We supply battery-pack makers who join cells to bus bars with aluminium wire. We need an automatic ultrasonic wire bonder of our own for this work.

1. Volume and cost: 60 machines a year, at a build cost of no more than 30,000 dollars each.
2. Bond: 0.4 mm aluminium wire, 60 kHz, up to 30 W and up to 1.2 kg of force on the wire. Wires run in any level direction. One wire, with two bonds and a cut, takes 3 s at most.
3. Field: 350 mm wide and 300 mm deep, centred on the fixture. Bond surfaces lie 90 to 150 mm above the fixture's underside; a fitter may reset the machine between pack types.
4. Fixture: customers' fixtures weigh up to 50 kg with the pack. Their base is 478 mm wide and 495 mm deep, with edges flat to 15 mm high. They are loaded from the front with a lifting aid, at 800 to 1,050 mm above the floor.
5. Packs sit loosely in their fixtures, so the machine must find each pack itself, anywhere in the field.
6. Safety: hands must be kept from the moving axes over the whole loading opening. Anything driven toward the operator may press with 150 N at most. In an emergency stop nothing may drop or run on.
7. A front shelf for tools carries 300 N.
8. Supply: 220 V, 50 Hz, 800 W average, and shop air at 6 bar.
9. Room: a floor space of 2.0 m wide by 1.9 m deep, doors shut. It must pass a door 1.6 m wide and 2.0 m high, with outside fittings folded or unbolted. Mass 900 kg at most.
10. The maker is a machine builder with sheet-metal and milling shops. There is no money for moulds, and two fitters must finish a machine within a week.

## Design

**What should move: the pack or the head?**

The fixture weighs 50 kg and the bonding head only a few. If I carry the fixture on a cross table, each axis pushes at least 72 kg with the table, and 10 m/s² costs 720 N. If the head moves instead, I estimate 11 kg on the cross axis and 47 kg on the long one. That is 110 N and 470 N, and the pack lies still while it is bonded. The head moves, on a gantry.

The pack still has to come out to the operator, because the field's middle lies 662 mm behind the front face. A shuttle table brings it 297 mm forward. Loading then happens with the wedge parked 260 mm behind the table's rear edge. The table has only two positions, so an air cylinder does the job of a servo for much less money.

The camera looks down 80 mm in front of the wedge and must see the whole field too. The long axis therefore needs 300 + 80 = 380 mm, and I give it 400. The cross axis needs 350. With 400 there as well, both axes can be the same module, which saves a set of parts and drawings.

**A base that stays flat within 900 kg**

Granite is the usual base. At this size and 100 mm thick it weighs about 500 kg, and the machine would pass 1,000 kg. A steel plate of 1290 × 1399 × 20 weighs 283 kg. It rests on sixteen lugs, which are milled to one plane after the cabinet of 60 × 60 × 4 tube is welded. Under the loaded table the plate spans 380 mm between lugs. A strip 360 wide under 706 N sags 706 × 380³ / (48 × 210,000 × 240,000) = 0.016 mm.

**One driven side**

Milled aluminium risers and 20 mm beams carry a module on the left and a plain guide on the right, 865 mm apart. Driving both sides would add a servo, a screw and an amplifier. With one drive, the bridge tries to slew. With the carriage at the far right, 10 m/s² makes about 210 N m, or 1.5 kN on each of the module's four guide blocks, whose ratings are above 10 kN. One drive is enough.

The left side is the datum and is dowelled. The second dowel of each long joint sits in a slot, so hole distances needn't match. The right side is set parallel by running the bridge along it.

Each module has a 16 mm ball screw of lead 10, so 500 mm/s is 3,000 rpm. A 400 W servo of 1.27 N m gives 0.9 × 2π × 1.27 / 0.010 = 718 N against the long axis's 470 N. A 200 W motor gives 362 N: here every start would draw on its peak torque, but for the cross axis's 110 N it is enough. An angular contact pair takes the thrust, and eight M6 screws hold each module: 8 × 5 kN × 0.15 = 6 kN of friction, against 2.15 kN at the motor's peak and 2 × 320 N/mm × 6.5 mm = 4.2 kN in the end buffers. The tail block is weaker: pushed 59 mm above its foot, it loads its two M5 screws with 4.2 × 59 / (2 × 15) = 8.3 kN each and tips. It needs a longer foot with four.

The bridge is a 15 mm plate with a 20 × 170 back on edge. The carriage's 108 N at mid-span bends that back by about 0.003 mm. The head hangs 200 mm ahead of the bridge's middle, though, so twist matters more and is to be measured.

**Height, direction and force at the wedge**

Bond heights of 90 to 150 mm plus lift would need some 80 mm of Z travel, and a longer, heavier slide. I use 50 mm and two sets of mounting holes 38 mm apart. One setting bonds from 118 mm upward and the other from 80 mm, with the wedge's top position at 167 and 129 mm. Changing over means four screws in the base, two in its cable bracket and a new calibration.

Z carries about 4.3 kg and needs some 97 N with acceleration and bond force. A 100 W servo on a screw of lead 5 gives 362 N. The screw would run back under the weight, so this motor has a brake.

The wedge stands on the C axis, so turning doesn't shift it, and ±90° covers every wire direction, since a wire can start at either end. The spindle is hollow: wire and leads pass down its 16 mm bore, and no slip ring is needed. A motor on the axis would block that path, so a 50 W servo stands beside it with a 4:1 belt. It gives 0.16 × 4 × 0.95 = 0.61 N m. The 1.3 kg head, taken at a radius of 60 mm and brought to 360°/s in 0.1 s, needs 0.3.

I can't set 12 N of bond force through Z, whose own weight is 42 N and whose screw has friction. The transducer therefore hangs on four spring-steel leaves, 0.15 × 9 mm with 20 mm free, and a voice coil of 20 N presses it down. The leaves add only 2.9 N/mm. At the full 1.2 mm their stress is 3 × 190,000 × 1.2 × 0.15 / 20² = 257 MPa, about half the fatigue limit of hard strip.

A spring shuts the wire clamp with 12.7 N, so the wire stays held without power; a solenoid opens it. The cutter is fixed. Z overtravel lifts the wedge on its leaves until the blade notches the wire, which saves an actuator.

**Bringing 50 kg to a person**

The 32 mm cylinder runs at 2 bar. Toward the operator it works on the rod side: (804 − 113) mm² × 0.2 MPa = 138 N. At 200 mm/s the loaded table, with its rod and guide blocks, brings about 1.5 J and the cylinder adds up to 1.9 J, against shock absorbers of 20 J. Fences leave 480 × 500 mm for the fixture, and a thumb screw closes the 2 mm of side play.

A stop drops the safe 24 V rail at once. The Z brake and wire clamp close, and the valve's closed centre shuts air in on both sides of the piston. The long, cross and C motors have no brakes and would run on without power, so the controller stops them first, and the safety relay drops both drive contactors 0.5 s later.

**Making sixty a year**

Long sections such as module troughs, lids and hood bars are extruded and sawn; their dies cost far less than moulds, and milling a 960 mm trough from solid would turn most of it to chips. Precise blocks are milled from 6061. Skins, doors and most brackets are laser cut, and folded where needed. End caps are printed in nylon powder, since there is no money for moulds. Motors, guides, screws, bearings, transducer, optics and switchgear are bought.

Moving cables run through two energy chains, with a comb at each end to take the strain, and those that go on to the Z slide are gripped again there.

The cabinet is welded, milled, coated and fitted with its electrics first. Deck, risers, beams and shuttle follow. The modules are built on a bench meanwhile, so both fitters can work. Then come bridge, Z, head, hood and panel, and last the cables. For service, doors open at the front, the rear and both hood sides, each module's motor cowl lifts off after four screws, and under it a well in the drive block lets a key reach the coupling.

**Check against the brief**

- Cost: not costed; parts and hours must still be priced against 30,000 dollars. The shared module, single drive, air shuttle and mould-free caps serve it.
- Bond: wire size, frequency, power and force are met by the ratings, and direction by ±90°. I estimate 2.4 s a wire; to be tested.
- Field: met. About the fixture's centre the wedge reaches at least 195 mm sideways and 164 mm in depth.
- Bond heights: met, 80 to 150 mm over two settings, with at least 10 mm of lift left.
- Fixture and loading height: met, with the table at 930 mm. The fixture's middle stays 360 mm inside the hood, under its roof, so the lifting aid needs a low arm that reaches in; an overhead hoist won't do. Whether customers have such an arm is to be asked.
- Finding the pack: to be tested. At 1× a picture covers only the sensor's own size, so the search time must be worked out. With 297 mm of table travel the camera's centre reaches 3 mm past the field's rear edge. With 300 mm it would just reach that edge, and the fixture has 5 mm of play in depth, 2.5 mm either way, so a pack there could lie partly out of the picture. The lens focuses 11 mm below the wedge, which at the lower setting keeps bond surfaces sharp up to 118 mm; with the camera 2 mm lower, those between 116 and 118 mm would stay out of focus.
- Hands: missed at the table and below the curtain; the rest is to be tested. The light curtain's field is 660 mm high in an opening of 700 mm, and the 16 mm above it let no arm through, but the 24 mm below can: behind a slot of over 20 mm, ISO 13857 asks 850 mm to moving parts. A strip on the sill must close it. A bar of 312 mm would be cheaper, but leave more than half the opening free. The right riser begins 25 mm behind the post, so the bars are a slim type, 16 mm thick. From the field to the foremost part of the gantry it is 332 mm, which a hand at 2 m/s covers in 0.17 s. The cross axis, and a bridge that comes forward, stop in 0.5 / 10 = 0.05 s and the C axis in 0.1 s; curtain and relay add some 0.04 s. A bridge that moves back takes longer, but moves away from the hand. All this relies on the controller: if it fails, the relay cuts the drives' power only after 0.5 s, and the hand is there first. So the long, cross and C motors need brakes too, and the amplifiers a safe-torque-off input that the relay drops at once. The table comes much closer, to 37 mm behind the field, so a hand can touch it before it stops; there only the limit on its push protects, until a two-hand control, held whenever the table moves, replaces the ledge's single button.
- Push toward the operator: to be measured at the table: 138 N at 2 bar, but 150 N at 2.17 bar, a difference that the regulator's gauge hardly shows. At the shop's 6 bar it would be 415 N, so the regulator has a key lock, which the fitter turns once the push is measured. The long axis could press forward with 718 N and more, so its amplifier is set to give at most 0.22 N m that way: 2π × 0.22 / 0.010 = 138 N, even from a screw without friction. It keeps full torque the other way to brake a bridge that comes forward. This push is to be measured too. The limit is an ordinary setting: if the amplifier fails, only the light curtain guards against a harder push, and it cuts the power only after 0.5 s, a gap that safe torque off must close. Forward starts and rearward stops are much slower, so the time for a wire must be tested with that limit.
- Emergency stop: missed by the table, and to be tested for the axes. Z has its brake. The controller stops the cross axis, and a bridge that comes forward, within 0.5² / (2 × 10) = 0.013 m. A bridge that moves back has only 0.9 × 138 = 124 N to brake it: 47 × 0.5 / 124 = 0.19 s and about 50 mm, and somewhat more for the turning screw and rotor, but within the relay's 0.5 s. If the controller itself fails, the bridge runs on, under power for up to 0.5 s, at worst into its buffers, which safe torque off and the added brakes must prevent. The table's trapped air gives about 3.7 N/mm at mid-stroke, so its 1.5 J carry it √(2 × 1,500 / 3.7) = 28 mm on: it needs a rod lock. The table's creep on trapped air is to be tested.
- Shelf: met. 300 N at a front corner puts about 700 N on the nearest of its four M6 screws, against 5 kN of preload.
- Supply: voltage and air are met. The motors alone total 750 W if all run at their rating, so the 800 W average is to be tested.
- Room: met, 1.78 × 1.65 m. With monitor and arm off and signal tower folded it is 1.39 m wide and 1.71 m high.
- Mass: met, about 800 kg.
- One machine a week: to be tested. One pair then makes at most 52 a year; sixty need a second pair or a faster build.

Two further weak spots remain. The open clamp jaw clears the wire by only 0.10 to 0.16 mm, because a wider gap would leave the solenoid weaker than the spring. If the wire drags there, a stronger solenoid must go in. The coil driver on the head may reach about 100 °C with 1 A held, an estimate still to be tested. It could burn whoever threads the wire, so a vented aluminium cover stands 10 mm over the board, too close for a finger to slip under, and the test must be run with that on.

design.py (build123d, millimetres) builds the pieces and their assembly, and ends with product, the parts list, where each made piece names the folder of its shop programs. Its other words: bodies: what moves as one, the first standing still; joins: how the copies of a body hold; joints: a tree, each at 0 in the pose drawn; stops: copies that meet at the end of a range; couples: gears, screws, belts and cables; followers: pushed along until they touch; springs: their two ends; cables: drawn only; order: each copy with the way it comes from, and how far; show: about six seconds of the product at work; carries: the load of its use; yearly: how many are made in a year; spec: the ratings, loads, sizes and flows of such a product; drives: what moves each axis; tools: tool points with their payload. Part 1 of 6:

FILE: design.py
"""Heavy-wire ultrasonic wedge bonder for battery packs: a gantry with a turning bond head over a shuttle table, in a glazed hood on a steel cabinet."""

import math
from collections import defaultdict

from build123d import *


RIGHT, BACK, UP = Vector(1, 0, 0), Vector(0, 1, 0), Vector(0, 0, 1)
LEFT, FRONT, DOWN = -RIGHT, -BACK, -UP
ORIGIN = (0, 0, 0)
CUT = Mode.SUBTRACT


def pair(pitch, middle=0):
    return [middle - pitch / 2, middle + pitch / 2]


def row(count, pitch, middle=0):
    return [middle + (k - (count - 1) / 2) * pitch for k in range(count)]


def grid(xs, ys, zs):
    """Every point with one of these x, y and z; each is a number or a list."""
    xs, ys, zs = (v if isinstance(v, list) else [v] for v in (xs, ys, zs))
    return [(x, y, z) for x in xs for y in ys for z in zs]


def polar(radius, angle):
    return radius * math.cos(math.radians(angle)), radius * math.sin(math.radians(angle))


def square_of(circle):
    """The side of the square that four holes on a bolt circle make."""
    return circle / math.sqrt(2)


# ---------------------------------------------------------------- standards
PITCH = {2: 0.4, 2.5: 0.45, 3: 0.5, 4: 0.7, 5: 0.8, 6: 1, 8: 1.25, 10: 1.5, 16: 2}  # ISO 261
CLEAR = {2: 2.4, 2.5: 2.9, 3: 3.4, 4: 4.5, 5: 5.5, 6: 6.6, 8: 9, 10: 11}  # ISO 273
CAP_HEAD = {2: 3.8, 2.5: 4.5, 3: 5.5, 4: 7, 5: 8.5, 6: 10, 8: 13}  # ISO 4762
BUTTON_HEAD = {3: 5.7, 4: 7.6, 5: 9.5, 6: 10.5}  # ISO 7380
HEX_KEY = {2: 1.5, 2.5: 2, 3: 2.5, 4: 3, 5: 4, 6: 5, 8: 6}
NUT = {3: (5.5, 2.4), 4: (7, 3.2), 5: (8, 4.7), 8: (13, 6.8), 10: (16, 8.4), 16: (24, 14.8)}  # ISO 4032
INSERT_NUT_H = {4: 5}  # ISO 10511
CLINCH = {3: (4.2, 6.3, 1.5), 4: (5.4, 7.9, 2)}  # self-clinching nuts: shank, body, height
LEAD_IN = 0.5
PLAY = 0.05
TIGHT = 0.02  # the hole of a pressed pin is reamed this much under size
SLIP = 0.02  # and the hole that slips onto it this much over size
DOWEL_D, DOWEL_L = 6, 16  # ISO 2338
DOWEL_SLOT_L, DOWEL_SLOT_W, DOWEL_SLOT_DEPTH = 8, DOWEL_D + PLAY, DOWEL_L / 2 + 2
NIP = 0.7  # a bearing pair stands this much out of its seat, so that its retainer clamps it even if it is 0.5 narrow (ISO 492)

# ---------------------------------------------------------------- cabinet
WIDTH, DEPTH = 1300, 1400
SKIRT_Z, DECK_Z, DECK_T, DECK_PLAY = 60, 840, 20, 3
SKIN = 2
TUBE, TUBE_WALL, TUBE_R = 60, 4, 5
STILE_W, STILE_D = 40, 20
FRAME_X = WIDTH / 2 - SKIN
LEG_X, BAY_X = FRAME_X - TUBE / 2, FRAME_X - TUBE
FOOT_PLATE_L, FOOT_PLATE_W, FOOT_PLATE_T = 255, 80, 25
FOOT_X, FOOT_D, FOOT_PAD_T = 604, 82, 9
DECK_SEAT, DECK_LUG_PROUD = DECK_Z - DECK_T, 2  # the deck lies only on its lugs, which are milled level after welding
FRAME_LOW, FRAME_TOP = SKIRT_Z + FOOT_PLATE_T, DECK_SEAT - DECK_LUG_PROUD
FLOOR_Z, LINTEL_Z = FRAME_LOW + TUBE, FRAME_TOP - 2 * TUBE
BEARER_Y = pair(380, DEPTH / 2)
DECK_BOLT_X = row(4, 360)
DECK_LUG_W, DECK_LUG_D, DECK_LUG_T = 40, 30, 17
DECK_BOLT_Y = [TUBE + DECK_LUG_D / 2, *[y - (TUBE + DECK_LUG_D) / 2 for y in (*BEARER_Y, DEPTH - TUBE / 2)]]
DOOR_T, DOOR_FLANGE, DOOR_GAP, DOOR_SEAM = 1.5, 20, 1.6, 3
DOOR_X = BAY_X - 4
DOOR_W, DOOR_H = DOOR_X - DOOR_SEAM / 2, LINTEL_Z - FLOOR_Z - 2 * DOOR_GAP
DOOR_PIVOT, DOOR_SWING = 11, 107
PIVOT_X = DOOR_X - DOOR_PIVOT
DOOR_LIP = 16
STILE_Y = DOOR_FLANGE + 2 * DOOR_T + 1 + STILE_D / 2
LOCK_X, LOCK_Z, LOCK_CUP, LOCK_DEPTH, LOCK_SPINDLE_Z = 67, 385, (26, 90), 24, 26
LOCK_SCREW_Z = [-30, 0]
CAM_Y, CAM_T, CAM_L = STILE_Y + STILE_D / 2 + 1, 5, 62
MAGNET_Z, MAGNET_PITCH = 560, 30
FAN_Y, FAN_Z, FAN, FAN_T, FAN_PITCH = 1015, 480, 120, 25, 105  # 120 mm fan
INLET_AT, ISOLATOR_AT, REGULATOR_AT, AIR_HOLE_AT = (1240, 260), (1240, 620), (760, 560), (670, 560)  # y and z on the right wall
INLET_PITCH, REGULATOR_PITCH = 40, 56
PC_AT, PC_SIZE, PC_PITCH = (-300, 690), (330, 300, 170), (350, 220)
LEDGE_D, LEDGE_H, LEDGE_R, LEDGE_BACK_T = 210, 132, 62, 6
LEDGE_BOLT_X = row(4, 320)
LEDGE_BOLT_Z = FRAME_TOP - TUBE / 2 - DECK_Z
LEDGE_BUTTON, LEDGE_CABLE_X = (-120, -47), -420

# ---------------------------------------------------------------- electrical plate (x to the left, y up, z to the back)
PLATE_W, PLATE_H, PLATE_T, PLATE_Z = 1080, 500, 4, 430
UPRIGHT_Y, UPRIGHT_Z = BEARER_Y[1] + (TUBE + STILE_D) / 2, (FRAME_LOW + 10, FRAME_TOP - 10)
PLATE_Y = UPRIGHT_Y + STILE_D / 2 + PLATE_T
PLATE_BOLT_X, PLATE_BOLT_Y = pair(1040), row(3, 220)
DUCT_L, DUCT_W, DUCT_H, DUCT_PITCH = 900, 80, 80, 20
DUCT_BOLT_X, DUCT_SLOT_L = row(3, 420), 7
DIN_Y, DIN_L, DIN_BOLT_X = -140, 700, row(3, 335)
DIN_X = {"Breaker": -290, "Terminal block": -190, "Contactor": (-70, 70), "Safety relay": 160, "Power supply": 270}
AMPLIFIER_X, AMPLIFIER_Y, AMPLIFIER_PITCH = row(4, 80, 280), 150, 162
CONTROLLER_AT, CONTROLLER_PITCH = (-10, 130), 236
FILTER_AT, FILTER_PITCH = (-410, -140), 64
VALVE_AT, VALVE_PITCH = (-400, 150), 36
EARTH_AT = (-480, -200)
FRAME_EARTH_Z, DECK_EARTH_AT, DOOR_EARTH_AT = 165, (460, 1060), (PIVOT_X - 70, 220)  # in the product's own x, y and z
IO_AT, IO_BOARD = (-240, 120), (160, 80)
BOARD_T, BOARD_EDGE, PILLAR_H, PLUG_H, PIN_PITCH = 1.6, 5, 10, 7, 2.5  # JST XH
IO_PLUGS = dict(zip(("valve", "tower", "start", "brake", "enable", "supply"), [(x, -32) for x in row(6, 20, -10)])) | {"command": (58, 28), "front reed": (60, -32), "rear reed": (60, -10)}

# ---------------------------------------------------------------- hood
HOOD_INSET, PROFILE, HOOD_R, HOOD_Z = 5, 40, 45, 1580
HOOD_X, HOOD_Y = WIDTH / 2 - HOOD_INSET, DEPTH / 2 - HOOD_INSET
POST = HOOD_R + PROFILE
POST_H, POST_BORE, POST_BORE_AT = HOOD_Z - DECK_Z, 30, 27
PEG_D, PEG_L, DIAGONAL = 29.6, 16, Vector(1, 1, 0).normalized()
SILL_Z = DECK_Z + PROFILE
OPEN_H, OPEN_Z = HOOD_Z - SILL_Z, (HOOD_Z + SILL_Z) / 2
OPEN_X, OPEN_Y = HOOD_X - POST, HOOD_Y - POST
SLOT_W, SLOT_LIP, SLOT_ROOM, SLOT_DEPTH = 8.2, 4, 20, 12.5  # slot 8 of the 40 series
CONNECTOR_D, CONNECTOR_AT, CONNECTOR_SINK, CONNECTOR_L = 12, 18, 7.5, 22
SILL_BOLTS, SIDE_SILL_BOLTS = row(7, 160), row(4, 320)
MULLION_X = -232
PANE_T, PANE_GAP = 5, 2
BLOCK_FACE, BLOCK_REACH = 13, 14  # from the slot to the pane, and from the profile to the pane's screw
PANEL_Z = 1258
BAY_W = OPEN_X + MULLION_X - PROFILE / 2
BAY_MID = BAY_W / 2 - OPEN_X
# Each glazed opening: width, height, blocks along its upright sides, blocks along its level sides.
FRONT_LIGHT = (BAY_W, PANEL_Z - SILL_Z, row(3, 142), [])
REAR_LIGHT = (OPEN_X - PROFILE / 2, OPEN_H, pair(460), [])
ROOF_LIGHT = (2 * (HOOD_X - HOOD_R), HOOD_Y - HOOD_R - PROFILE / 2, pair(380), pair(700))
ROOF_Z = HOOD_Z + PROFILE / 2 + BLOCK_FACE + PANE_T
LEAF_GAP, BAR_W, BAR_T, BAR_WALL, BAR_FACE, BAR_ROOM, GROOVE = 2, 40, 20, 3, 6, 24, 10
GASKET_Y, GASKET_BACK = (2, 10), 3  # the gasket's lips take up the sheet's tolerance, and its back 3 mm of growth
LEAF_W, LEAF_H = OPEN_Y - PROFILE / 2 - 2 * LEAF_GAP, OPEN_H - 2 * LEAF_GAP
LEAF_SWING, LEAF_SWING_TO_MONITOR = 174, 90
HINGE_Z, HINGE_PITCH, HINGE_T, HINGE_OUT = pair(470), 28, 4, 6
HINGE_REACH = (PROFILE + LEAF_GAP) / 2
HANDLE_PITCH, CATCH_Z = 72, pair(392)
CATCH_REACH = PROFILE / 2 + LEAF_GAP + 10
CURTAIN_Z, CURTAIN_L, CURTAIN_W, CURTAIN_T, CURTAIN_Y, CURTAIN_PITCH = 1234, 682, 33, 16, 13, 560  # slim bars, which pass in front of the right riser
TOWER_AT, TOWER_HUB, TOWER_LEAN, TOWER_PITCH = (-523, 85), 41, 2.6, (30, 40)
TOWER_BRACKET_T, TOWER_BRACKET_BOLT_X, TOWER_HOLE_D = 4, pair(60), 12
TOWER_D, TOWER_POLE, TOWER_BASE, TOWER_TIER = 52, 278, 322, 59
MONITOR_AT, MONITOR_YAW, MONITOR_TILT = (-860, -85, 1349), 8, 4
MONITOR_W, MONITOR_H, MONITOR_T, SCREEN, VESA = 408, 338, 55, (376, 301), 100  # 19 inch 5:4, VESA 100
ARM_PITCH, ARM_KNUCKLE, MONITOR_HOLE_Z = 106, 30, 1250
CORD_GRIP_Z, CORD_GRIP_H, CORD_LANES, CORD_D = 1080, 10, pair(20), (7, 6)
HOOD_EARTH_Z, PANEL_EARTH_AT = 960, (-100, -35)

# ---------------------------------------------------------------- control panel (about the middle of its bay)
PANEL_Y, PANEL_H, PANEL_T, PANEL_PILLAR = HOOD_INSET + 2, HOOD_Z - PANEL_Z - 1, 1.5, 90
FACE_W, FACE_H, FACE_T, PANEL_WINDOW = 280, 295, 2, 250
FACE_BOLT_X, FACE_BOLT_Z, PANEL_BOLT_Z = pair(220), pair(272), pair(180)
DISPLAY_AT, DISPLAY = (-62, 47), (56, 22)
BARGRAPH_AT, BARGRAPH = (70, 47), (76, 10)
LAMP_X, LAMP_Z = row(4, 25, -62), 3
BUTTON_Z, BUTTON_X, STOP_X, MAINS_X = -81, [-85, -50, -15, 57], 21, 97
GENERATOR_AT, GENERATOR_BOARD, TRIMMER_AT, PANEL_COVER_T = (10, 30), (180, 110), (0, 22), 3
GENERATOR_PLUGS = dict(zip(("supply", "command", "lamps", "buttons", "display", "bar", "horn"), [(x, -41) for x in row(7, 22)]))
PANEL_EXIT = (-110, -95)

# ---------------------------------------------------------------- guides, screws and motors
# Rail width, height, hole pitch, screw, grip under its head; block width, length, top, hole pitches along and across.
HG15 = dict(w=15, h=15, pitch=60, m=4, grip=9.7, block_w=34, block_l=61.4, top=28, along=26, across=26, thread=5)
MG12 = dict(w=12, h=8, pitch=25, m=3, grip=3.5, block_w=27, block_l=34.7, top=13, along=15, across=20, thread=3.5)
# Flange, its thickness, pilot, bolt circle, the angles of the bolts, shaft and its length.
SERVO_60 = dict(side=60, t=7, pilot=50, circle=70, bolts=(45, 135, 225, 315), shaft=14, reach=30)
SERVO_40 = dict(side=40, t=5, pilot=30, circle=46, bolts=(45, 225), shaft=8, reach=25)
SERVO_L = {"Y": 120, "X": 98, "Z": 118, "C": 72}
SOCKET_H, POWER_SOCKET, ENCODER_SOCKET = 8, 38, 12  # height; from the flange; from the tail
SENSOR_H, SENSOR_SPOT, SENSOR_GAP = 7.4, 13, 1.6  # the spot lies this far from the screw and senses steel at 4
FLAG_L, FLAG_W, FLAG_T, FLAG_BOLTS = 24, 10, 4, pair(12)
TRIP = FLAG_L / 2 + 2  # a limit trips 2 past the end of the stroke, before the buffer

# ---------------------------------------------------------------- linear modules (x from the motor end, z from the underside of the trough)
STROKE, LEAD = 400, 10
MODULE_L, MODULE_W, MODULE_H, CAP_T = 1000, 146, 98, 20
TROUGH_W, TROUGH_H, TROUGH_FLOOR, TROUGH_WALL = 140, 52, 12, 6
COVER_Z, COVER_W, COVER_T, COVER_X, COWL_T = 93, 110, 3, 330, 1.5
SCREW_Z, RAIL_PITCH, RAIL_L = 48, 80, 580
SLIDER_L, SLIDER_DECK, SLIDER_TOP, WING_W, BLOCK_PITCH = 130, 80, 100, 15, 68
SLIDER_HOME = 445
RAIL_X = SLIDER_HOME + STROKE / 2
BLOCK_TOP = TROUGH_FLOOR + HG15["top"]
BLOCK_BOLT_X = [x + d for x in pair(BLOCK_PITCH) for d in pair(HG15["along"])]
BLOCK_BOLT_Y = [y + d for y in pair(RAIL_PITCH) for d in pair(HG15["across"])]
WING_BOLT_X, WING_BOLT_Y = pair(110), pair(MODULE_W - WING_W)
DRIVE_X, DRIVE_L, TAIL_X, TAIL_L, SUPPORT_W = 252, 96, 942, 30, 76
SUPPORT_RELIEF, DRIVE_DOWEL_X, TAIL_DOWEL_X, MOUNT_DOWEL_X = 36, [45, 86], pair(18, TAIL_L / 2), [200, 900]
FIXED_PAIR_X = (74, 90)  # two 7001 in the drive block
SUPPORT_BOLT_Y, DRIVE_BOLT_X, COWL_BOLT_X, COVER_BOLT_X = pair(56), [22, 68], [16, 64], 87
NUT_CIRCLE, RETAINER_CIRCLE, RETAINER_T = 38, 37, 5  # SFU1610 nut
BUFFER_AT, BUFFER_D, BUFFER_L = (pair(56), 71), 16, 28  # two of 320 N/mm stop the driven bridge's 8 J in 6.5 mm, and have room for 12
SENSOR_X = [SLIDER_HOME + x - SENSOR_SPOT for x in (-TRIP, 55, STROKE + TRIP)]  # limit, home, limit
KEEL_Z = TROUGH_FLOOR + SENSOR_H + SENSOR_GAP + FLAG_T
SPLITTER_X, CABLE_HOLE_X, CABLE_HOLE_D = 105, 60, 36
MOUNT_X, MOUNT_Y = [160, 410, 660, 920], pair(46)
CAP_BOLT_Y = pair(100)
IDLER_X, IDLER_W, IDLER_H, IDLER_TROUGH_W, IDLER_TROUGH_H = 252, 82, 70, 78, 42
IDLER_COVER_Z, IDLER_COVER_W, IDLER_DECK, IDLER_TOP, IDLER_WING_W = 65, 60, 55, 75, 11
IDLER_SLIDER_W, IDLER_END_L = 86, 20
IDLER_END_X = [IDLER_X + CAP_T + IDLER_END_L / 2, MODULE_L - CAP_T - IDLER_END_L / 2]
IDLER_MOUNT_X, IDLER_BOLT_Y, IDLER_CAP_BOLT_Y = [350, 640, 920], pair(34), pair(56)
IDLER_WING_X, IDLER_WING_Y = pair(100), pair(IDLER_SLIDER_W - IDLER_WING_W)

# ---------------------------------------------------------------- gantry
LEFT_X, RIGHT_X, LEFT_W, RIGHT_W = -370, 495, 180, 100
RISER_Y, RISER_D, RISER_H, GANTRY_CHAMFER = [140, 1075], 140, 200, 6
POCKET_Y, POCKET_W, POCKET_Z, POCKET_DEPTH, POCKET_BOLT = pair(66), 48, (52, 152), 30, 14
RISER_HOLE_Y, RISER_HOLE_Z = pair(60), [17, 174]
RISER_SLOT, RISER_SLOT_Z = (58, 20), 94
RISER_DOWEL_Y = pair(100)
LEFT_BOLTS, RIGHT_BOLTS = (row(3, 62), pair(106)), (pair(50), row(3, 53))
BEAM_T, BEAM_Y, BEAM_GROOVE = 20, RISER_Y[0] - RISER_D / 2, 10
BEAM_Z = DECK_Z + RISER_H + BEAM_T
MODULE_Y, MODULE_X = 250, -530
BEAM_L = MODULE_Y + MODULE_L - BEAM_Y
Y_POSE, X_POSE = 400, 40
BRIDGE_Y, BRIDGE_Z = MODULE_Y + SLIDER_HOME + Y_POSE, BEAM_Z + SLIDER_TOP
BRIDGE_X, BRIDGE_SPAN_Y, BRIDGE_T = (-445, 538), (-63, 105), 15
SPACER_H, SPACER_STEP, SPACER_BOLTS = SLIDER_TOP - IDLER_TOP, 13, (pair(36), pair(70))
BACK_X, BACK_Y, BACK_T, BACK_H = (-445, 450), 35, 20, 170
BACK_BOLT_X, GUSSET_X, GUSSET_T = row(6, 140, 80), [-260, 80, 350], 15
GUSSET_D, GUSSET_H, GUSSET_BOLT_Y, GUSSET_BOLT_Z = 50, 150, [14, 36], [40, 125]
X_AXIS_Z = 1270
LANES, COMB_PITCH, COMB_H, COMB_SLOT = [x for x in row(13, 8) if x], 114, 12, 6.2
COMB_BOLTS = row(3, COMB_PITCH / 2)
CHAIN_W, CHAIN_H, CHAIN_SIDE, CHAIN_FOOT, CHAIN_REACH = 103, 35, 8, 3, 42  # energy chains 25 x 103 inside
LANE_D, SQUEEZE = (6, 5, 4, 4, 6, 3, 5, 6, 5, 6, 5, 4), 0.3  # the cable in each lane, and how far a clamp presses it
Y_LOOP_X, Y_COMB_Y, DECK_SLOT_Y, Y_BRACKET_Y, Y_BRACKET_BOLT_X = -526, 930, 1010, 84, [-420, -385]
TRAY_X, TRAY_W, TRAY_H, TRAY_T, TRAY_BOLT_X, X_COMB_X = (-420, 400), 140, 20, 4, row(3, 360, -10), 100
BRACKET_T, LOOP_BRACKET_T, X_LOOP_Z = 3, 4, 1459
DECK_PORTS = {"panel": (-525, 135), "y": (LEFT_X, MODULE_Y + CABLE_HOLE_X), "right": (555, 290), "air": (66, 330)}
PORT_D, AIR_HOLE_D, LEDGE_HOLE_D, DECK_SLOT = 44, 12, 10.5, (122, 26)
MONITOR_HOLE_D = 28  # an HDMI plug, 21 x 11, and its ferrite pass before the slit bush goes in

# ---------------------------------------------------------------- shuttle table
TABLE_X, TABLE_Y, TABLE_Z, TABLE_W, TABLE_D, TABLE_T, TABLE_R = 110, 365, 930, 520, 540, 25, 12
TABLE_HOLE_X, TABLE_HOLE_Y = row(3, 90), row(6, 75)
FENCE_L, FENCE_W, FENCE_H, FENCE_PITCH, SIDE_FENCE_Y, STRIP_T = 180, 20, 18, 150, -44, 2
FENCE_LEAD_IN = 3
THUMB_SCREW_L = 25
SHUTTLE = 297  # the camera then reaches 3 past the field's rear edge
TABLE_RAIL_X, TABLE_RAIL_Y, TABLE_RAIL_L = pair(170), 535, 760
RUNNER_L, RUNNER_W, RUNNER_BLOCK_Y, RUNNER_BOLT_Y, RAIL_PIN_H = 350, 40, pair(280), pair(150), 3
RUNNER_H = TABLE_Z - TABLE_T - DECK_Z - HG15["top"]
CYLINDER_Y, CYLINDER_H, CYLINDER_L, CYLINDER_STROKE, CYLINDER_PORT = 146, 32, 396, 320, 10  # round cylinder, bore 32, necks M24 x 2
PISTON_SPARE = 10  # the table meets its stops at least this far before the piston meets a cap
PORT_FACE, THROTTLE_AXIS, THROTTLE_REACH = 18, 14, 22
CYLINDER_FOOT_W, CYLINDER_FOOT_T, CYLINDER_FOOT_BOLTS = 84, 4, grid(pair(60), 26, 0)
LUG_Y, LUG_T, LUG_BOLT_X = 225, 16, pair(30)
DOG, DOG_L, DOG_Y, DOG_Z, DOG_BOLT_Y = 30, 40, 100, 46, pair(20)
DOG_X = TABLE_RAIL_X[0] - (RUNNER_W + DOG) / 2
ABSORBER_D, ABSORBER_L, ABSORBER_STROKE = 14, 70, 12  # M14 x 1.5
STOP_BLOCK_W, STOP_BLOCK_Y, STOP_BLOCK_FOOT, STOP_BLOCK_BOLTS = 26, (14, 32), 15, grid(0, [46, 70], 0)  # from the dog's face

# ---------------------------------------------------------------- Z axis, C axis and head, about the tip of the wedge
Z_STROKE, Z_LEAD = 50, 5
SLIDE_Y, SLIDE_T, SLIDE_W, SLIDE_Z = 80, 12, 130, (154, 268)
Z_FACE = SLIDE_Y + SLIDE_T + MG12["top"]
Z_BASE_W, Z_BASE_T, Z_BASE_Z, CHANNEL_W, CHANNEL_D = 138, 30, (93, 318), 52, 20
Z_BACK, Z_FLOOR, Z_SCREW_Y = Z_FACE + Z_BASE_T, Z_FACE + CHANNEL_D, Z_FACE + 3
TIP = (MODULE_X + SLIDER_HOME + X_POSE, BRIDGE_Y + BACK_Y - SLIDER_TOP - Z_BACK, 1097)
Z_BASE_BOLT_Z = [X_AXIS_Z - TIP[2] + z for z in WING_BOLT_Y]
Z_SETTINGS = (0, 38)  # the base bolts on at two heights: for work 117 to 167 over the table, and for 79 to 129, such as upright 18650 and 21700 cells
Z_RAIL_X, Z_RAIL_Z, Z_RAIL_L, Z_BLOCK_Z = pair(80), 183, 174, [168, 248]
Z_NUT_Z, Z_NUT_BOLT_X, Z_NUT_BOLT_Z = (193, 223), pair(35), 200
Z_FLANGE_BOLTS = [polar(16, a) for a in (30, 150, 210, 330)]  # SFU1205 nut
Z_BEARING_Z, Z_STOP_Z, Z_SUPPORT_BOLT_X, Z_BEARING_BOLT_Z, Z_STOP_BOLT_Z = (248, 274), (109, 131), pair(36), 267, 115
Z_RETAINER_T, Z_RETAINER_W, Z_BUFFER_X, Z_BUFFER_L = 4, 30, 17, 8
Z_RETAINER_BOLTS = (pair(16), pair(23))  # close round the bearing; their heads pass between those on the ball nut
Z_MOTOR_PLATE_T, Z_MOTOR_PLATE_BOLT_X = 10, pair(76)
Z_FLAG_X, Z_FLAG_Z = (FLAG_W - SLIDE_W) / 2, 183
Z_SENSOR_X, Z_SENSOR_Z = -61.5, [Z_FLAG_Z + z + SENSOR_SPOT for z in (-Z_STROKE - TRIP, TRIP)]  # the upper limit is also home
X_BRACKET_BOLT_Z = [294, 310]
GRIP_X, GRIP_Z, GRIP_LANES, GRIP_BOLTS = pair(88), 262, row(3, 8), pair(32)
GRIPPED = {"Head cable grip": (4, 3, 5), "Motor cable grip": (6, 8, 7)}  # the lanes of the chains whose cables each grip on the Z slide holds
HOUSING_W, HOUSING_FRONT, HOUSING_Z, HOUSING_FLANGE = 52, -35, (148, 218), (98, 12)
HOUSING_BOLT_X, HOUSING_BOLT_Z, HOUSING_DOWEL_Z = pair(80), [168, 206], 187
C_BEARING, C_BEARING_Z = (25, 37, 7), [153, 211]  # two 71805 back to back; spacers ground to one length keep the preload that the pair is matched for
C_SPACER_L = C_BEARING_Z[1] - C_BEARING_Z[0] - C_BEARING[2]
C_PLATE_T, C_MOTOR_X, BELT_TAKE_UP = 6, 63, 4  # centres for a 232 mm belt
C_PLATE_BOLTS = (pair(26), pair(40))  # close round the bearing, so that the plate stays flat under the motor
GUARD_R, GUARD_Z, GUARD_WALL, GUARD_BOLTS = (13, 31), (6, 34), 2, (36, pair(44))
BELT_PITCH, BELT_W, BELT_Z, PULLEY_TEETH = 2, 6, 239, (20, 80)  # 2GT
C_RANGE, STOP_PIN_D, STOP_PIN_R, STOP_PIN_ANGLE, C_SENSOR_Y = 90, 4, 22, 105, 44  # the pins meet at 95 degrees
SPINDLE_BORE, SPINDLE_TOP, SPINDLE_NOSE, SPINDLE_FLAT, FLANGE_D, FLANGE_Z, SPIGOT_D = 16, 254, 22, 0.6, 60, (128, 138), 24
HEAD_W, HEAD_Y, HEAD_BAR_Z = 58, (-35, 94), 118
HEAD_BOLTS, HEAD_DOWEL = (pair(44), pair(20)), (-20, 0)
HORN_Z, WEDGE_D, WEDGE_L, WIRE_D, WIRE_Y = 48, 3.175, 54, 0.4, -9  # wedge shank 1/8 inch
HOLDER_Y, HOLDER_TOP, HOLDER_EAR, HOLDER_CLAMP_Z, BARREL_D = (46, 60), 87, 12, 35, 16
FLEX_T, FLEX_W, FLEX_FREE, FLEX_RANGE = 0.15, 9, 20, 1.2  # four parallel leaves: 2.9 N/mm, and 260 MPa at the end of the stroke
FLEX_X, FLEX_Y, FLEX_BLOCK_Y = pair(HEAD_W - FLEX_W), HOLDER_Y[1] + FLEX_FREE / 2, (HOLDER_Y[1] + FLEX_FREE, HEAD_Y[1])
HOLDER_MID, FLEX_BLOCK_MID, FLEX_BOLT_PITCH = sum(HOLDER_Y) / 2, sum(FLEX_BLOCK_Y) / 2, 7
FLEX_BLOCK_BOLT_X, FLEX_BLOCK_DOWEL_X = pair(10), pair(24)
COIL_D, COIL_PILOT, MAGNET_D, COIL_TOP, COIL_BOLT_X = 32.8, 8, 38, HOLDER_TOP + 34, pair(12)
TONGUE_Z, TONGUE_Y, TONGUE_BOLT_X, TONGUE_BOLT_Z, REST_AT = (83, 86), (22, 37), pair(12), 70, (12, 28)
TOUCH_AT, DEPTH_STOP_AT, TOUCH_L, TOUCH_GAP, FINE_PITCH = (-23, 31), (23, 31), 45, 1.4, 0.5
TOUCH_DOWN = 0.3  # how far the wedge gives way while it bonds
BOND_Z = FLEX_RANGE - TOUCH_DOWN - Z_STROKE
POST_X, POST_Y, POST_LOW, POST_BOLT_Y = (8, 16), (-34, -2.6), 29, [-30, -12]
CUTTER_T, CUTTER_EDGE_Y, GUIDE_BORE, GUIDE_BEND = 0.8, -0.95, 0.55, 4
LEVER_X, LEVER_Y, LEVER_W, LEVER_Z, CLAMP_RANGE = -3.2, -19, 6, 72, 0.9
CLAMP_SPRING_Z, SOLENOID_Z, JAW_BOLT_Z, GUIDE_BOLT_Z, CUTTER_BOLT_Z = 82, 98, pair(5, 60), [32.5, 37.5], [43, 50]
JAW_Z, FORK_Y = sum(JAW_BOLT_Z) / 2, (LEVER_Y - 9, LEVER_Y + 7)
SOLENOID_D, SOLENOID_X, ARMATURE_T, AIR_GAP = 25, (2.6, 12.6), 2, 0.5  # the armature's stud sets the gap for each size of wire
SPRING_X, SPRING_D, SPRING_WIRE, SPRING_COILS, SPRING_FREE = (-2.2, 10.8), 4, 0.6, 11, 18  # 15.3 N, and 12.7 N at the jaw
CAMERA_Y, CAMERA_Z, CAMERA, CAMERA_BOLT_Z, CAMERA_FOOT_BOLT = -80, 187, 29, [194, 212], 6
LENS_L = 80
SPOOL_Y, SPOOL_Z, SPOOL_X, SPOOL_W, SPOOL_ARM_X, SPOOL_BOLT_Z, STEPPER_PITCH = 35, 323, -7, 30, -22, [236, 258], 23  # NEMA 11
SLACK_Y, SLACK_SENSOR_BOLT_Y = -42, pair(16, -48)  # the wire bows forward to here, between spool and spindle
HEAD_BOARD_AT, HEAD_BOARD = (12, 183), (86, 64)
HEAD_COVER_W, HEAD_COVER_T, HEAD_COVER_ROOM, HEAD_COVER_LEG = 38, 1, 10, 32  # it lies between the two rows of plugs
HEAD_PLUGS = {"supply": (-20, 25), "coil": (0, 25), "clamp": (11, 25), "touch": (24, 25), "home": (-20, -25), "slack": (6, -25), "light": (22, -25)}


def board_holes(size):
    """One in each corner; the generator's long sides have a third, behind its plugs."""
    return pair(size[0] - 2 * BOARD_EDGE) + [0] * (size == GENERATOR_BOARD), pair(size[1] - 2 * BOARD_EDGE)


def rail_holes(guide, length, middle=0):
    return row(int((length - 20) // guide["pitch"]) + 1, guide["pitch"], middle)


def servo_bolts(servo):
    return [polar(servo["circle"] / 2, angle) for angle in servo["bolts"]]


def pulley_radius(teeth):
    return teeth * BELT_PITCH / math.pi / 2 - 0.25


# ================================================================ features, used inside BuildPart
def span(size):
    """A size about the origin, or from and to."""
    return sorted(size) if isinstance(size, tuple) else (-size / 2, size / 2)


def facing(point, way, along=None):
    """The place at a point whose z runs that way, and whose x runs along."""
    return Location(Plane(origin=point, z_dir=way, x_dir=along))


def side_view(x):
    """The sketch plane of y and z; it extrudes to the right."""
    return Plane.YZ.offset(x)


def front_view(y):
    """The sketch plane of x and z; it extrudes to the front."""
    return Plane.XZ.offset(-y)


def top_view(z):
    return Plane.XY.offset(z)


def patch(u, v, radius=0, mode=Mode.ADD):
    """A rectangle in the open sketch."""
    (u0, u1), (v0, v1) = span(u), span(v)
    with Locations(((u0 + u1) / 2, (v0 + v1) / 2)):
        if radius:
            RectangleRounded(u1 - u0, v1 - v0, radius, mode=mode)
        else:
            Rectangle(u1 - u0, v1 - v0, mode=mode)


def outline(points, mode=Mode.ADD):
    """A polygon in the open sketch."""
    area = sum(a[0] * b[1] - a[1] * b[0] for a, b in zip(points, [*points[1:], points[0]]))
    Polygon(*(points if area > 0 else points[::-1]), align=None, mode=mode)


def both_sides(half):
    """The points of an outline's right half, followed by their mirror images."""
    return [*half, *[(-u, v) for u, v in reversed(half)]]


def corners(sketch, points):
    return [v for v in sketch.vertices() if any(math.dist((v.X, v.Y), p) < 0.01 for p in points)]


def block(x, y, z, mode=Mode.ADD):
    (x0, x1), (y0, y1), (z0, z1) = span(x), span(y), span(z)
    with Locations((x0, y0, z0)):
        Box(x1 - x0, y1 - y0, z1 - z0, align=Align.MIN, mode=mode)


def boss(d, length, points=(ORIGIN,), way=UP, mode=Mode.ADD):
    with Locations(*[facing(p, way) for p in points]):
        Cylinder(d / 2, length, align=(Align.CENTER, Align.CENTER, Align.MIN), mode=mode)


def hexagon(flats, z, mode=Mode.ADD):
    with BuildSketch(top_view(z[0])) as section:
        RegularPolygon(flats / 2, 6, major_radius=False)
    extrude(section.sketch, z[1] - z[0], mode=mode)


def turned(profile, mode=Mode.ADD):
    """A profile of (diameter, z), revolved about z."""
    with BuildSketch(Plane.XZ) as section:
        outline([(d / 2, z) for d, z in profile])
    revolve(section.sketch, Axis.Z, mode=mode)


def hole(kind, d, depth, points, way):
    """Holes from these points into the piece. Threads are plain; a blind one has its core drilled three pitches further."""
    boss(d, depth, points, way, CUT)
    if kind == "blind thread":
        boss(d - PITCH[d], depth + 3 * PITCH[d], points, way, CUT)
    mouth = {"seat": LEAD_IN, "countersunk": d / 2}.get(kind)
    if mouth:
        with Locations(*[facing(p, way) for p in points]):
            Cone(d / 2 + mouth, d / 2, mouth, align=(Align.CENTER, Align.CENTER, Align.MIN), mode=CUT)


def drill(d, depth, points, way):
    hole("drilled", d, depth, points, way)


def tap(m, depth, points, way):
    hole("blind thread", m, depth, points, way)


def tap_through(m, depth, points, way):
    hole("thread", m, depth, points, way)


def seat(d, depth, point, way):
    """An H7 bore with a lead-in."""
    hole("seat", d, depth, [point], way)


def dowel_hole(d, depth, points, way):
    hole("reamed", d, depth, points, way)


def dowel_seats(points, way, depth=DOWEL_L / 2 + 2):
    """Holes that the gantry's dowels are pressed into."""
    dowel_hole(DOWEL_D - TIGHT, depth, points, way)


def dowel_sockets(points, way, depth=DOWEL_L / 2 + 2):
    """Holes that slip onto them."""
    dowel_hole(DOWEL_D + SLIP, depth, points, way)


def dowel_slot(point, along):
    """A slot in an underside for the second of two dowels, along their line: it sets the direction and leaves their distance free."""
    with BuildSketch(Plane(point, x_dir=along, z_dir=UP)) as slot:
        SlotOverall(DOWEL_SLOT_L, DOWEL_SLOT_W)
    extrude(slot.sketch, DOWEL_SLOT_DEPTH, mode=CUT)


def counterbore(m, depth, grip, points, way):
    """A hole for a cap screw, with this much grip left under its head."""
    hole("flat", CAP_HEAD[m] + 1, depth - grip, points, way)
    drill(CLEAR[m], grip, [Vector(p) + way * (depth - grip) for p in points], way)


def flange(start, end, out, up, t, height):
    """A square bend of inner radius t and its leg, on the edge from start to end of a sheet's outer face."""
    with BuildSketch(Plane(start, x_dir=out, z_dir=out.cross(up))) as section:
        with Locations((0, 2 * t)):
            Circle(2 * t)
            Circle(t, mode=CUT)
        patch((0, 2 * t), (0, 2 * t), mode=Mode.INTERSECT)
        patch((t, 2 * t), (2 * t, height))
    edge = Vector(end) - Vector(start)
    extrude(section.sketch, edge.length, dir=edge.normalized())


def pan(x, z, t, depth):
    """A sheet with its face at y = 0 and four flanges folded to the back."""
    (x0, x1), (z0, z1) = [(a + 2 * t, b - 2 * t) for a, b in (span(x), span(z))]
    block((x0, x1), (0, t), (z0, z1))
    flange((x0, 0, z0), (x0, 0, z1), LEFT, BACK, t, depth)
    flange((x1, 0, z0), (x1, 0, z1), RIGHT, BACK, t, depth)
    flange((x0, 0, z0), (x1, 0, z0), DOWN, BACK, t, depth)
    flange((x0, 0, z1), (x1, 0, z1), UP, BACK, t, depth)


def box_tube(plane, length):
    with BuildSketch(plane) as section:
        RectangleRounded(TUBE, TUBE, TUBE_R)
        RectangleRounded(TUBE - 2 * TUBE_WALL, TUBE - 2 * TUBE_WALL, TUBE_R - TUBE_WALL, mode=CUT)
    extrude(section.sketch, length)


def round_pulleys(small, large, mode=Mode.ADD):
    """In the open sketch: circles of these radii about the C motor and the spindle, and what lies between their tangents."""
    angle = math.degrees(math.acos((large - small) / C_MOTOR_X))
    (x0, y0), (x1, y1) = polar(large, angle), polar(small, angle)
    Circle(large, mode=mode)
    with Locations((C_MOTOR_X, 0)):
        Circle(small, mode=mode)
    outline([(x0, y0), (x0, -y0), (C_MOTOR_X + x1, -y1), (C_MOTOR_X + x1, y1)], mode)


def t_slots(*mouths):
    """Slots in the open sketch: the middle of each mouth, and the angle at which it looks out."""
    half = [(SLOT_W / 2 + 1, 0), (SLOT_W / 2, -1), (SLOT_W / 2, -SLOT_LIP), (SLOT_ROOM / 2, -SLOT_LIP), (SLOT_ROOM / 2, -7.5), (5, -SLOT_DEPTH)]
    with Locations(*[Location((u, v, 0), angle - 90) for u, v, angle in mouths]):
        outline(both_sides(half), CUT)


# ================================================================ cabinet
def make_leg():
    with BuildPart() as p:
        box_tube(Plane.XY, FRAME_TOP - FRAME_LOW)
    return p.part


def make_side_rail():
    with BuildPart() as p:
        box_tube(front_view(DEPTH / 2 - TUBE), DEPTH - 2 * TUBE)
        drill(6.5, TUBE_WALL, [(0, 0, -TUBE / 2)], UP)  # vent for welding
    return p.part


def make_cross_rail():
    with BuildPart() as p:
        box_tube(side_view(-BAY_X), 2 * BAY_X)
        drill(6.5, TUBE_WALL, [(0, 0, -TUBE / 2)], UP)  # vent for welding
    return p.part


def make_front_rail():
    with BuildPart() as p:
        add(make_cross_rail())
        drill(CLEAR[6], TUBE_WALL, grid(LEDGE_BOLT_X, -TUBE / 2, 0), BACK)
        drill(CAP_HEAD[6] + 3, TUBE_WALL, grid(LEDGE_BOLT_X, TUBE / 2, 0), FRONT)  # the heads pass here and bear on the front wall
        drill(LEDGE_HOLE_D, TUBE, [(LEDGE_CABLE_X, -TUBE / 2, 0)], BACK)
    return p.part


def make_door_rail():
    with BuildPart() as p:
        box_tube(side_view(-BAY_X), 2 * BAY_X)
        tap_through(4, TUBE_WALL, grid(pair(2 * PIVOT_X), DOOR_PIVOT - TUBE / 2, TUBE / 2), DOWN)
        drill(6.5, TUBE_WALL, [(-15, -TUBE / 2, TUBE / 2 - 9)], BACK)  # vent for welding, under the doors' seam
    return p.part


def make_door_stile():
    with BuildPart() as p:
        block(STILE_W, STILE_D, (0, LINTEL_Z - FLOOR_Z))
        tap(4, 8, grid(-STILE_W / 2, 0, pair(MAGNET_PITCH, MAGNET_Z - FLOOR_Z)), RIGHT)
    return p.part


def make_plate_upright():
    foot, head = UPRIGHT_Z
    with BuildPart() as p:
        block(STILE_W, STILE_D, (0, head - foot))
        tap(4, 8, [(0, STILE_D / 2, FRAME_EARTH_Z - foot)], FRONT)
        tap(5, 9, grid(0, STILE_D / 2, [PLATE_Z - foot + y for y in PLATE_BOLT_Y]), FRONT)
    return p.part


def make_deck_lug():
    with BuildPart() as p:
        block(DECK_LUG_W, DECK_LUG_D, (-DECK_LUG_T, 0))
        tap_through(8, DECK_LUG_T, [ORIGIN], DOWN)
    return p.part


def make_foot_plate():
    end = FRAME_X - FOOT_X
    with BuildPart() as p:
        block((end - FOOT_PLATE_L, end), FOOT_PLATE_W, (0, FOOT_PLATE_T))
        tap_through(16, FOOT_PLATE_T, [ORIGIN], UP)
    return p.part


def make_cabinet_floor():
    with BuildPart() as p:
        with BuildSketch():
            patch(2 * LEG_X, (TUBE + 2, DEPTH - TUBE - 2))
            with Locations(*grid(PLATE_BOLT_X, UPRIGHT_Y, 0)):
                RectangleRounded(STILE_W + 2, STILE_D + 2, 1, mode=CUT)
        extrude(amount=SKIN)
        drill(CLINCH[4][0], SKIN, grid(pair(PC_PITCH[0], PC_AT[0]), pair(PC_PITCH[1], PC_AT[1]), SKIN), DOWN)
    return p.part


def make_left_skin():
    with BuildPart() as p:
        block((0, SKIN), (0, DEPTH), (SKIRT_Z, DECK_Z))
        drill(FAN - 6, SKIN, [(0, FAN_Y, FAN_Z)], RIGHT)
        drill(CLEAR[4], SKIN, grid(0, pair(FAN_PITCH, FAN_Y), pair(FAN_PITCH, FAN_Z)), RIGHT)
    return p.part


def make_right_skin():
    """Mains and air come in through this wall."""
    with BuildPart() as p:
        add(make_left_skin())
        with BuildSketch(side_view(0)):
            with Locations(INLET_AT):
                RectangleRounded(28, 32, 2)  # IEC 60320 C14 with fuse
            with Locations(ISOLATOR_AT):
                Circle(22.5 / 2)
                patch(3.2, (0, 13))  # IEC 60947-5-1, 22 mm with key recess
        extrude(amount=SKIN, mode=CUT)
        drill(CLINCH[3][0], SKIN, grid(SKIN, pair(INLET_PITCH, INLET_AT[0]), INLET_AT[1]), LEFT)
        drill(CLINCH[4][0], SKIN, grid(SKIN, pair(REGULATOR_PITCH, REGULATOR_AT[0]), REGULATOR_AT[1] + 30), LEFT)
        drill(AIR_HOLE_D, SKIN, [(0, *AIR_HOLE_AT)], RIGHT)
    return p.part


def cabinet_door(side):
    """A pan about its pivot; it reaches to the right if side is 1."""
    pan((-side * DOOR_PIVOT, side * (DOOR_W - DOOR_PIVOT)), (0, DOOR_H), DOOR_T, DOOR_FLANGE)
    drill(5.3, DOOR_T, grid(0, DOOR_PIVOT, [0, DOOR_H - DOOR_T]), UP)


def make_plain_door():
    """A lip on its free edge lies behind the lock door, so that the lock holds both."""
    x = DOOR_W - DOOR_PIVOT - DOOR_T
    with BuildPart() as p:
        cabinet_door(1)
        flange((x, DOOR_FLANGE, 2 * DOOR_T), (x, DOOR_FLANGE, DOOR_H - 2 * DOOR_T), BACK, RIGHT, DOOR_T, DOOR_LIP)
    return p.part


def make_lock_door():
    with BuildPart() as p:
        cabinet_door(-1)
        with BuildSketch(front_view(DOOR_T)), Locations((LOCK_X - PIVOT_X, LOCK_Z - FLOOR_Z - DOOR_GAP)):
            SlotOverall(LOCK_CUP[1] + 0.4, LOCK_CUP[0] + 0.4, rotation=90)
        extrude(amount=DOOR_T, mode=CUT)
    return p.part


def make_lock_cam():
    with BuildPart() as p:
        with BuildSketch(front_view(CAM_T)):
            patch((-CAM_L, 10), 20, 6)
            Rectangle(8.2, 8.2, mode=CUT)  # 8 mm square drive
        extrude(amount=CAM_T)
    return p.part


def ledge_plan(inset, mode=Mode.ADD):
    """The ledge seen from above, running on behind the cabinet's face."""
    patch(WIDTH - 2 * inset, (inset - LEDGE_D, LEDGE_D), LEDGE_R - inset, mode)


def make_ledge_top():
    with BuildPart() as p:
        with BuildSketch():
            ledge_plan(SKIN)
            patch(WIDTH, (0, LEDGE_D), mode=CUT)
        extrude(amount=SKIN)
    return p.part


def make_ledge_floor():
    with BuildPart() as p:
        add(make_ledge_top())
        with BuildSketch(), Locations(*grid(pair(WIDTH - 200), LEDGE_BUTTON[0] + 15, 0)):
            RectangleRounded(140, 100, 20)  # hand holes
        extrude(amount=SKIN, mode=CUT)
    return p.part


def make_ledge_skirt():
    with BuildPart() as p:
        with BuildSketch():
            ledge_plan(0)
            ledge_plan(SKIN, CUT)
            patch(WIDTH, (0, LEDGE_D), mode=CUT)
        extrude(amount=-LEDGE_H)
        drill(12.2, SKIN, [(-WIDTH / 2, *LEDGE_BUTTON)], RIGHT)
    return p.part


def make_ledge_back():
    with BuildPart() as p:
        block(WIDTH - 2 * SKIN, (-LEDGE_BACK_T, 0), (SKIN - LEDGE_H, -SKIN))
        tap_through(6, LEDGE_BACK_T, grid(LEDGE_BOLT_X, 0, LEDGE_BOLT_Z), FRONT)
        drill(LEDGE_HOLE_D, LEDGE_BACK_T, [(LEDGE_CABLE_X, 0, LEDGE_BOLT_Z)], FRONT)
    return p.part


def make_electrical_plate():
    io_x, io_y = board_holes(IO_BOARD)
    with BuildPart() as p:
        with BuildSketch():
            RectangleRounded(PLATE_W, PLATE_H, 6)
        extrude(amount=-PLATE_T)
        drill(CLEAR[5], PLATE_T, grid(PLATE_BOLT_X, PLATE_BOLT_Y, 0), DOWN)
        tap_through(4, PLATE_T, grid(DUCT_BOLT_X, 0, 0) + grid(DIN_BOLT_X, DIN_Y, 0) + grid(*EARTH_AT, 0), DOWN)
        tap_through(4, PLATE_T, grid(AMPLIFIER_X, pair(AMPLIFIER_PITCH, AMPLIFIER_Y), 0), DOWN)
        for (x, y), pitch in ((CONTROLLER_AT, CONTROLLER_PITCH), (FILTER_AT, FILTER_PITCH), (VALVE_AT, VALVE_PITCH)):
            tap_through(4, PLATE_T, grid(pair(pitch, x), y, 0), DOWN)
        tap_through(3, PLATE_T, [Vector(q) + IO_AT for q in grid(io_x, io_y, 0)], DOWN)
    return p.part


def riser_feet(x, width):
    return grid(pair(width - 2 * POCKET_BOLT, x), [y + d for y in RISER_Y for d in POCKET_Y], 0)


CYLINDER_FEET = [Pos(TABLE_X, CYLINDER_Y, 0), Pos(TABLE_X, CYLINDER_Y + CYLINDER_L, 0) * Rot(Z=180)]
# The faces of the table's dog at both ends of the stroke, and the pins that the master rail is pushed against
TABLE_STOPS = [Pos(TABLE_X + DOG_X, TABLE_Y + DOG_Y + y, 0) * Rot(Z=turn) for y, turn in ((-DOG_L / 2, 180), (SHUTTLE + DOG_L / 2, 0))]
RAIL_PINS = grid(TABLE_X + TABLE_RAIL_X[0] + (HG15["w"] + DOWEL_D) / 2, row(3, TABLE_RAIL_L / 2 - 50, TABLE_RAIL_Y), 0)
RISER_DOWELS = grid(LEFT_X, [y + d for y in RISER_Y for d in RISER_DOWEL_Y], 0)

def make_deck():
    with BuildPart() as p:
        with BuildSketch():
            patch(2 * (FRAME_X - DECK_PLAY), (0.5, DEPTH - 0.5), 3)
            with Locations((Y_LOOP_X, DECK_SLOT_Y)):
                SlotOverall(*DECK_SLOT, mode=CUT)
            with Locations(*DECK_PORTS.values()):
                Circle(PORT_D / 2, mode=CUT)
        extrude(amount=-DECK_T)
        hole("countersunk", CLEAR[8], DECK_T, grid(DECK_BOLT_X, DECK_BOLT_Y, 0), DOWN)
        tap_through(8, DECK_T, riser_feet(LEFT_X, LEFT_W) + riser_feet(RIGHT_X, RIGHT_W), DOWN)  # eyebolts in four of these lift the deck
        dowel_seats(RISER_DOWELS, DOWN)
        dowel_seats(RAIL_PINS, DOWN, DOWEL_L - RAIL_PIN_H + 2)
        tap(6, 12, [(stop * Pos(q)).position for stop in TABLE_STOPS for q in STOP_BLOCK_BOLTS], DOWN)
        tap(6, 12, grid(SILL_BOLTS, pair(2 * HOOD_Y - PROFILE, DEPTH / 2), 0), DOWN)
        tap(6, 12, grid(pair(2 * HOOD_X - PROFILE), [DEPTH / 2 + y for y in SIDE_SILL_BOLTS], 0), DOWN)
        tap(6, 12, [(foot * Pos(q)).position for foot in CYLINDER_FEET for q in CYLINDER_FOOT_BOLTS], DOWN)
        tap(4, 12, grid([TABLE_X + x for x in TABLE_RAIL_X], rail_holes(HG15, TABLE_RAIL_L, TABLE_RAIL_Y), 0), DOWN)
        tap(4, 12, grid([Y_LOOP_X + x for x in COMB_BOLTS], Y_COMB_Y, 0), DOWN)
        tap(4, 8, [(*DECK_EARTH_AT, -DECK_T)], UP)
    return p.part


# ================================================================ shuttle table
FENCES = [*[Pos(0, y) for y in pair(TABLE_D - FENCE_W)], *[Pos(x, SIDE_FENCE_Y) * Rot(Z=90) for x in pair(TABLE_W - FENCE_W)]]
RUNNER_SCREW_Y = [y + d for y in RUNNER_BLOCK_Y for d in pair(HG15["along"])]


def make_table():
    with BuildPart() as p:
        with BuildSketch():
            RectangleRounded(TABLE_W, TABLE_D, TABLE_R)
        extrude(amount=-TABLE_T)
        tap(6, 14, grid(TABLE_HOLE_X, TABLE_HOLE_Y, 0), DOWN)
        tap(6, 14, [(fence * Pos(x, 0)).position for fence in FENCES for x in pair(FENCE_PITCH)], DOWN)
        counterbore(5, TABLE_T, 19, grid(TABLE_RAIL_X, RUNNER_BOLT_Y, 0) + grid(LUG_BOLT_X, LUG_Y, 0), DOWN)
    return p.part


def make_fence():
    """The pack's fixture is lowered between the fences, whose bevels lead it in."""
    with BuildPart() as p:
        block(FENCE_L, FENCE_W, (0, FENCE_H))
        chamfer(p.edges().filter_by(Axis.X).group_by(Axis.Z)[-1], FENCE_LEAD_IN)
        drill(CLEAR[6], FENCE_H, grid(pair(FENCE_PITCH), 0, FENCE_H), DOWN)
    return p.part


def make_clamp_fence():
    """The left fence: its thumb screw presses the fixture against the right one."""
    with BuildPart() as p:
        add(make_fence())
        tap_through(8, FENCE_W, [(0, FENCE_W / 2, FENCE_H / 2 - 1)], FRONT)
    return p.part


def make_fence_strip():
    """A wear strip on top of a side fence."""
    with BuildPart() as p:
        with BuildSketch():
            patch(FENCE_L - 8, FENCE_W - 2 * FENCE_LEAD_IN, 2)
        extrude(amount=STRIP_T)
        drill(CLEAR[6], STRIP_T, grid(pair(FENCE_PITCH), 0, 0), UP)
    return p.part


def make_runner():
    with BuildPart() as p:
        block(RUNNER_W, RUNNER_L, (0, RUNNER_H))
        counterbore(4, RUNNER_H, 21, grid(pair(HG15["across"]), RUNNER_SCREW_Y, RUNNER_H), DOWN)
        tap(5, 13, grid(0, RUNNER_BOLT_Y, RUNNER_H), DOWN)
        tap(6, 12, grid(-RUNNER_W / 2, [DOG_Y + y for y in DOG_BOLT_Y], DOG_Z - HG15["top"]), RIGHT)
    return p.part


def make_table_dog():
    with BuildPart() as p:
        block(DOG, DOG_L, DOG)
        drill(CLEAR[6], DOG, grid(-DOG / 2, DOG_BOLT_Y, 0), RIGHT)
    return p.part


def make_stop_block():
    """An angle on the deck that holds a shock absorber, whose collar is the table's datum."""
    (front, back), end, top = STOP_BLOCK_Y, STOP_BLOCK_BOLTS[-1][1] + 10, DOG_Z + STOP_BLOCK_W / 2
    with BuildPart() as p:
        with BuildSketch(side_view(-STOP_BLOCK_W / 2)) as side:
            outline([(front, 0), (end, 0), (end, STOP_BLOCK_FOOT), (back, STOP_BLOCK_FOOT), (back, top), (front, top)])
            fillet(corners(side, [(back, STOP_BLOCK_FOOT)]), 6.5)
        extrude(amount=STOP_BLOCK_W)
        drill(ABSORBER_D + 0.5, back - front, [(0, front, DOG_Z)], BACK)
        drill(CLEAR[6], STOP_BLOCK_FOOT, STOP_BLOCK_BOLTS, UP)
    return p.part


def make_rod_lug():
    top = TABLE_Z - TABLE_T - DECK_Z - CYLINDER_H
    with BuildPart() as p:
        block(46, LUG_T, (-15, top))
        drill(CLEAR[10], LUG_T, [(0, LUG_T / 2, 0)], FRONT)
        tap(5, 13, grid(LUG_BOLT_X, 0, top), DOWN)
    return p.part


def make_cylinder_foot():
    t, half = CYLINDER_FOOT_T, CYLINDER_FOOT_W / 2
    with BuildPart() as p:
        with BuildSketch(front_view(0)) as wall:
            outline(both_sides([(half, 2 * t), (half, CYLINDER_H + 10), (half - 12, CYLINDER_H + 22)]))
            fillet(wall.vertices().filter_by_position(Axis.Y, CYLINDER_H, 2 * CYLINDER_H), 6)
        extrude(amount=t)
        flange((-half, -t, 2 * t), (half, -t, 2 * t), DOWN, BACK, t, 42)
        drill(24.5, t, [(0, 0, CYLINDER_H)], FRONT)
        drill(CLEAR[6], t, CYLINDER_FOOT_BOLTS, UP)
    return p.part


# ================================================================ gantry
def chamfered_block(x, y, z, mode=Mode.ADD):
    with BuildSketch(top_view(z[0])) as plan:
        patch(x, y)
        chamfer(plan.vertices(), GANTRY_CHAMFER)
    extrude(plan.sketch, z[1] - z[0], mode=mode)


def riser(width, bolts):
    """A block with two screw pockets in each side; a key reaches each screw from the top."""
    chamfered_block(width, RISER_D, (0, RISER_H))
    for x, way in ((-width / 2, RIGHT), (width / 2, LEFT)):
        with BuildSketch(side_view(x)) as pockets:
            for y in POCKET_Y:
                patch(tuple(pair(POCKET_W, y)), POCKET_Z, 9)
        extrude(pockets.sketch, POCKET_DEPTH, dir=way, mode=CUT)
    feet = grid(pair(width - 2 * POCKET_BOLT), POCKET_Y, 0)
    drill(CLEAR[8], POCKET_Z[0], feet, UP)
    drill(14, RISER_H - POCKET_Z[1], [Vector(q) + UP * RISER_H for q in feet], DOWN)
    tap(8, 17, grid(*bolts, RISER_H), DOWN)


def make_right_riser():
    with BuildPart() as p:
        riser(RIGHT_W, RIGHT_BOLTS)
        hole("flat", 7, 4, grid(-RIGHT_W / 2, RISER_HOLE_Y, RISER_HOLE_Z), RIGHT)
    return p.part


def make_left_riser():
    with BuildPart() as p:
        riser(LEFT_W, LEFT_BOLTS)
        with BuildSketch(front_view(-RISER_D / 2)), Locations((0, RISER_SLOT_Z)):
            SlotOverall(*RISER_SLOT)
        extrude(amount=-20, mode=CUT)
        dowel_sockets([(0, RISER_DOWEL_Y[0], 0)], UP)
        dowel_slot((0, RISER_DOWEL_Y[1], 0), BACK)
        dowel_seats([(0, 0, RISER_H)], DOWN)
    return p.part


def beam(width, bolts, grooves, mounts):
    """A grooved bar from y = 0 to the back, with its top at z = 0."""
    with BuildSketch(front_view(BEAM_L)) as section:
        patch(width, (-BEAM_T, 0))
        with Locations(*grid(row(grooves, BEAM_GROOVE), 0, 0)):
            Rectangle(2, 1, mode=CUT)
    extrude(section.sketch, BEAM_L)
    chamfered_block(width, (0, BEAM_L), (-BEAM_T, 0), Mode.INTERSECT)
    counterbore(8, BEAM_T, 11, grid(bolts[0], [y + d - BEAM_Y for y in RISER_Y for d in bolts[1]], 0), DOWN)
    drill(CLEAR[6], BEAM_T, grid(MOUNT_Y, [MODULE_Y - BEAM_Y + x for x in mounts], 0), DOWN)


def make_left_beam():
    with BuildPart() as p:
        beam(LEFT_W, LEFT_BOLTS, 8, MOUNT_X)
        drill(CABLE_HOLE_D, BEAM_T, [(0, MODULE_Y - BEAM_Y + CABLE_HOLE_X, 0)], DOWN)
        dowel_sockets([(0, RISER_Y[0] - BEAM_Y, -BEAM_T)], UP)
        dowel_slot((0, RISER_Y[1] - BEAM_Y, -BEAM_T), BACK)
        dowel_seats(grid(0, [MODULE_Y - BEAM_Y + x for x in MOUNT_DOWEL_X], 0), DOWN)
    return p.part


def make_right_beam():
    with BuildPart() as p:
        beam(RIGHT_W, RIGHT_BOLTS, 4, IDLER_MOUNT_X)
    return p.part
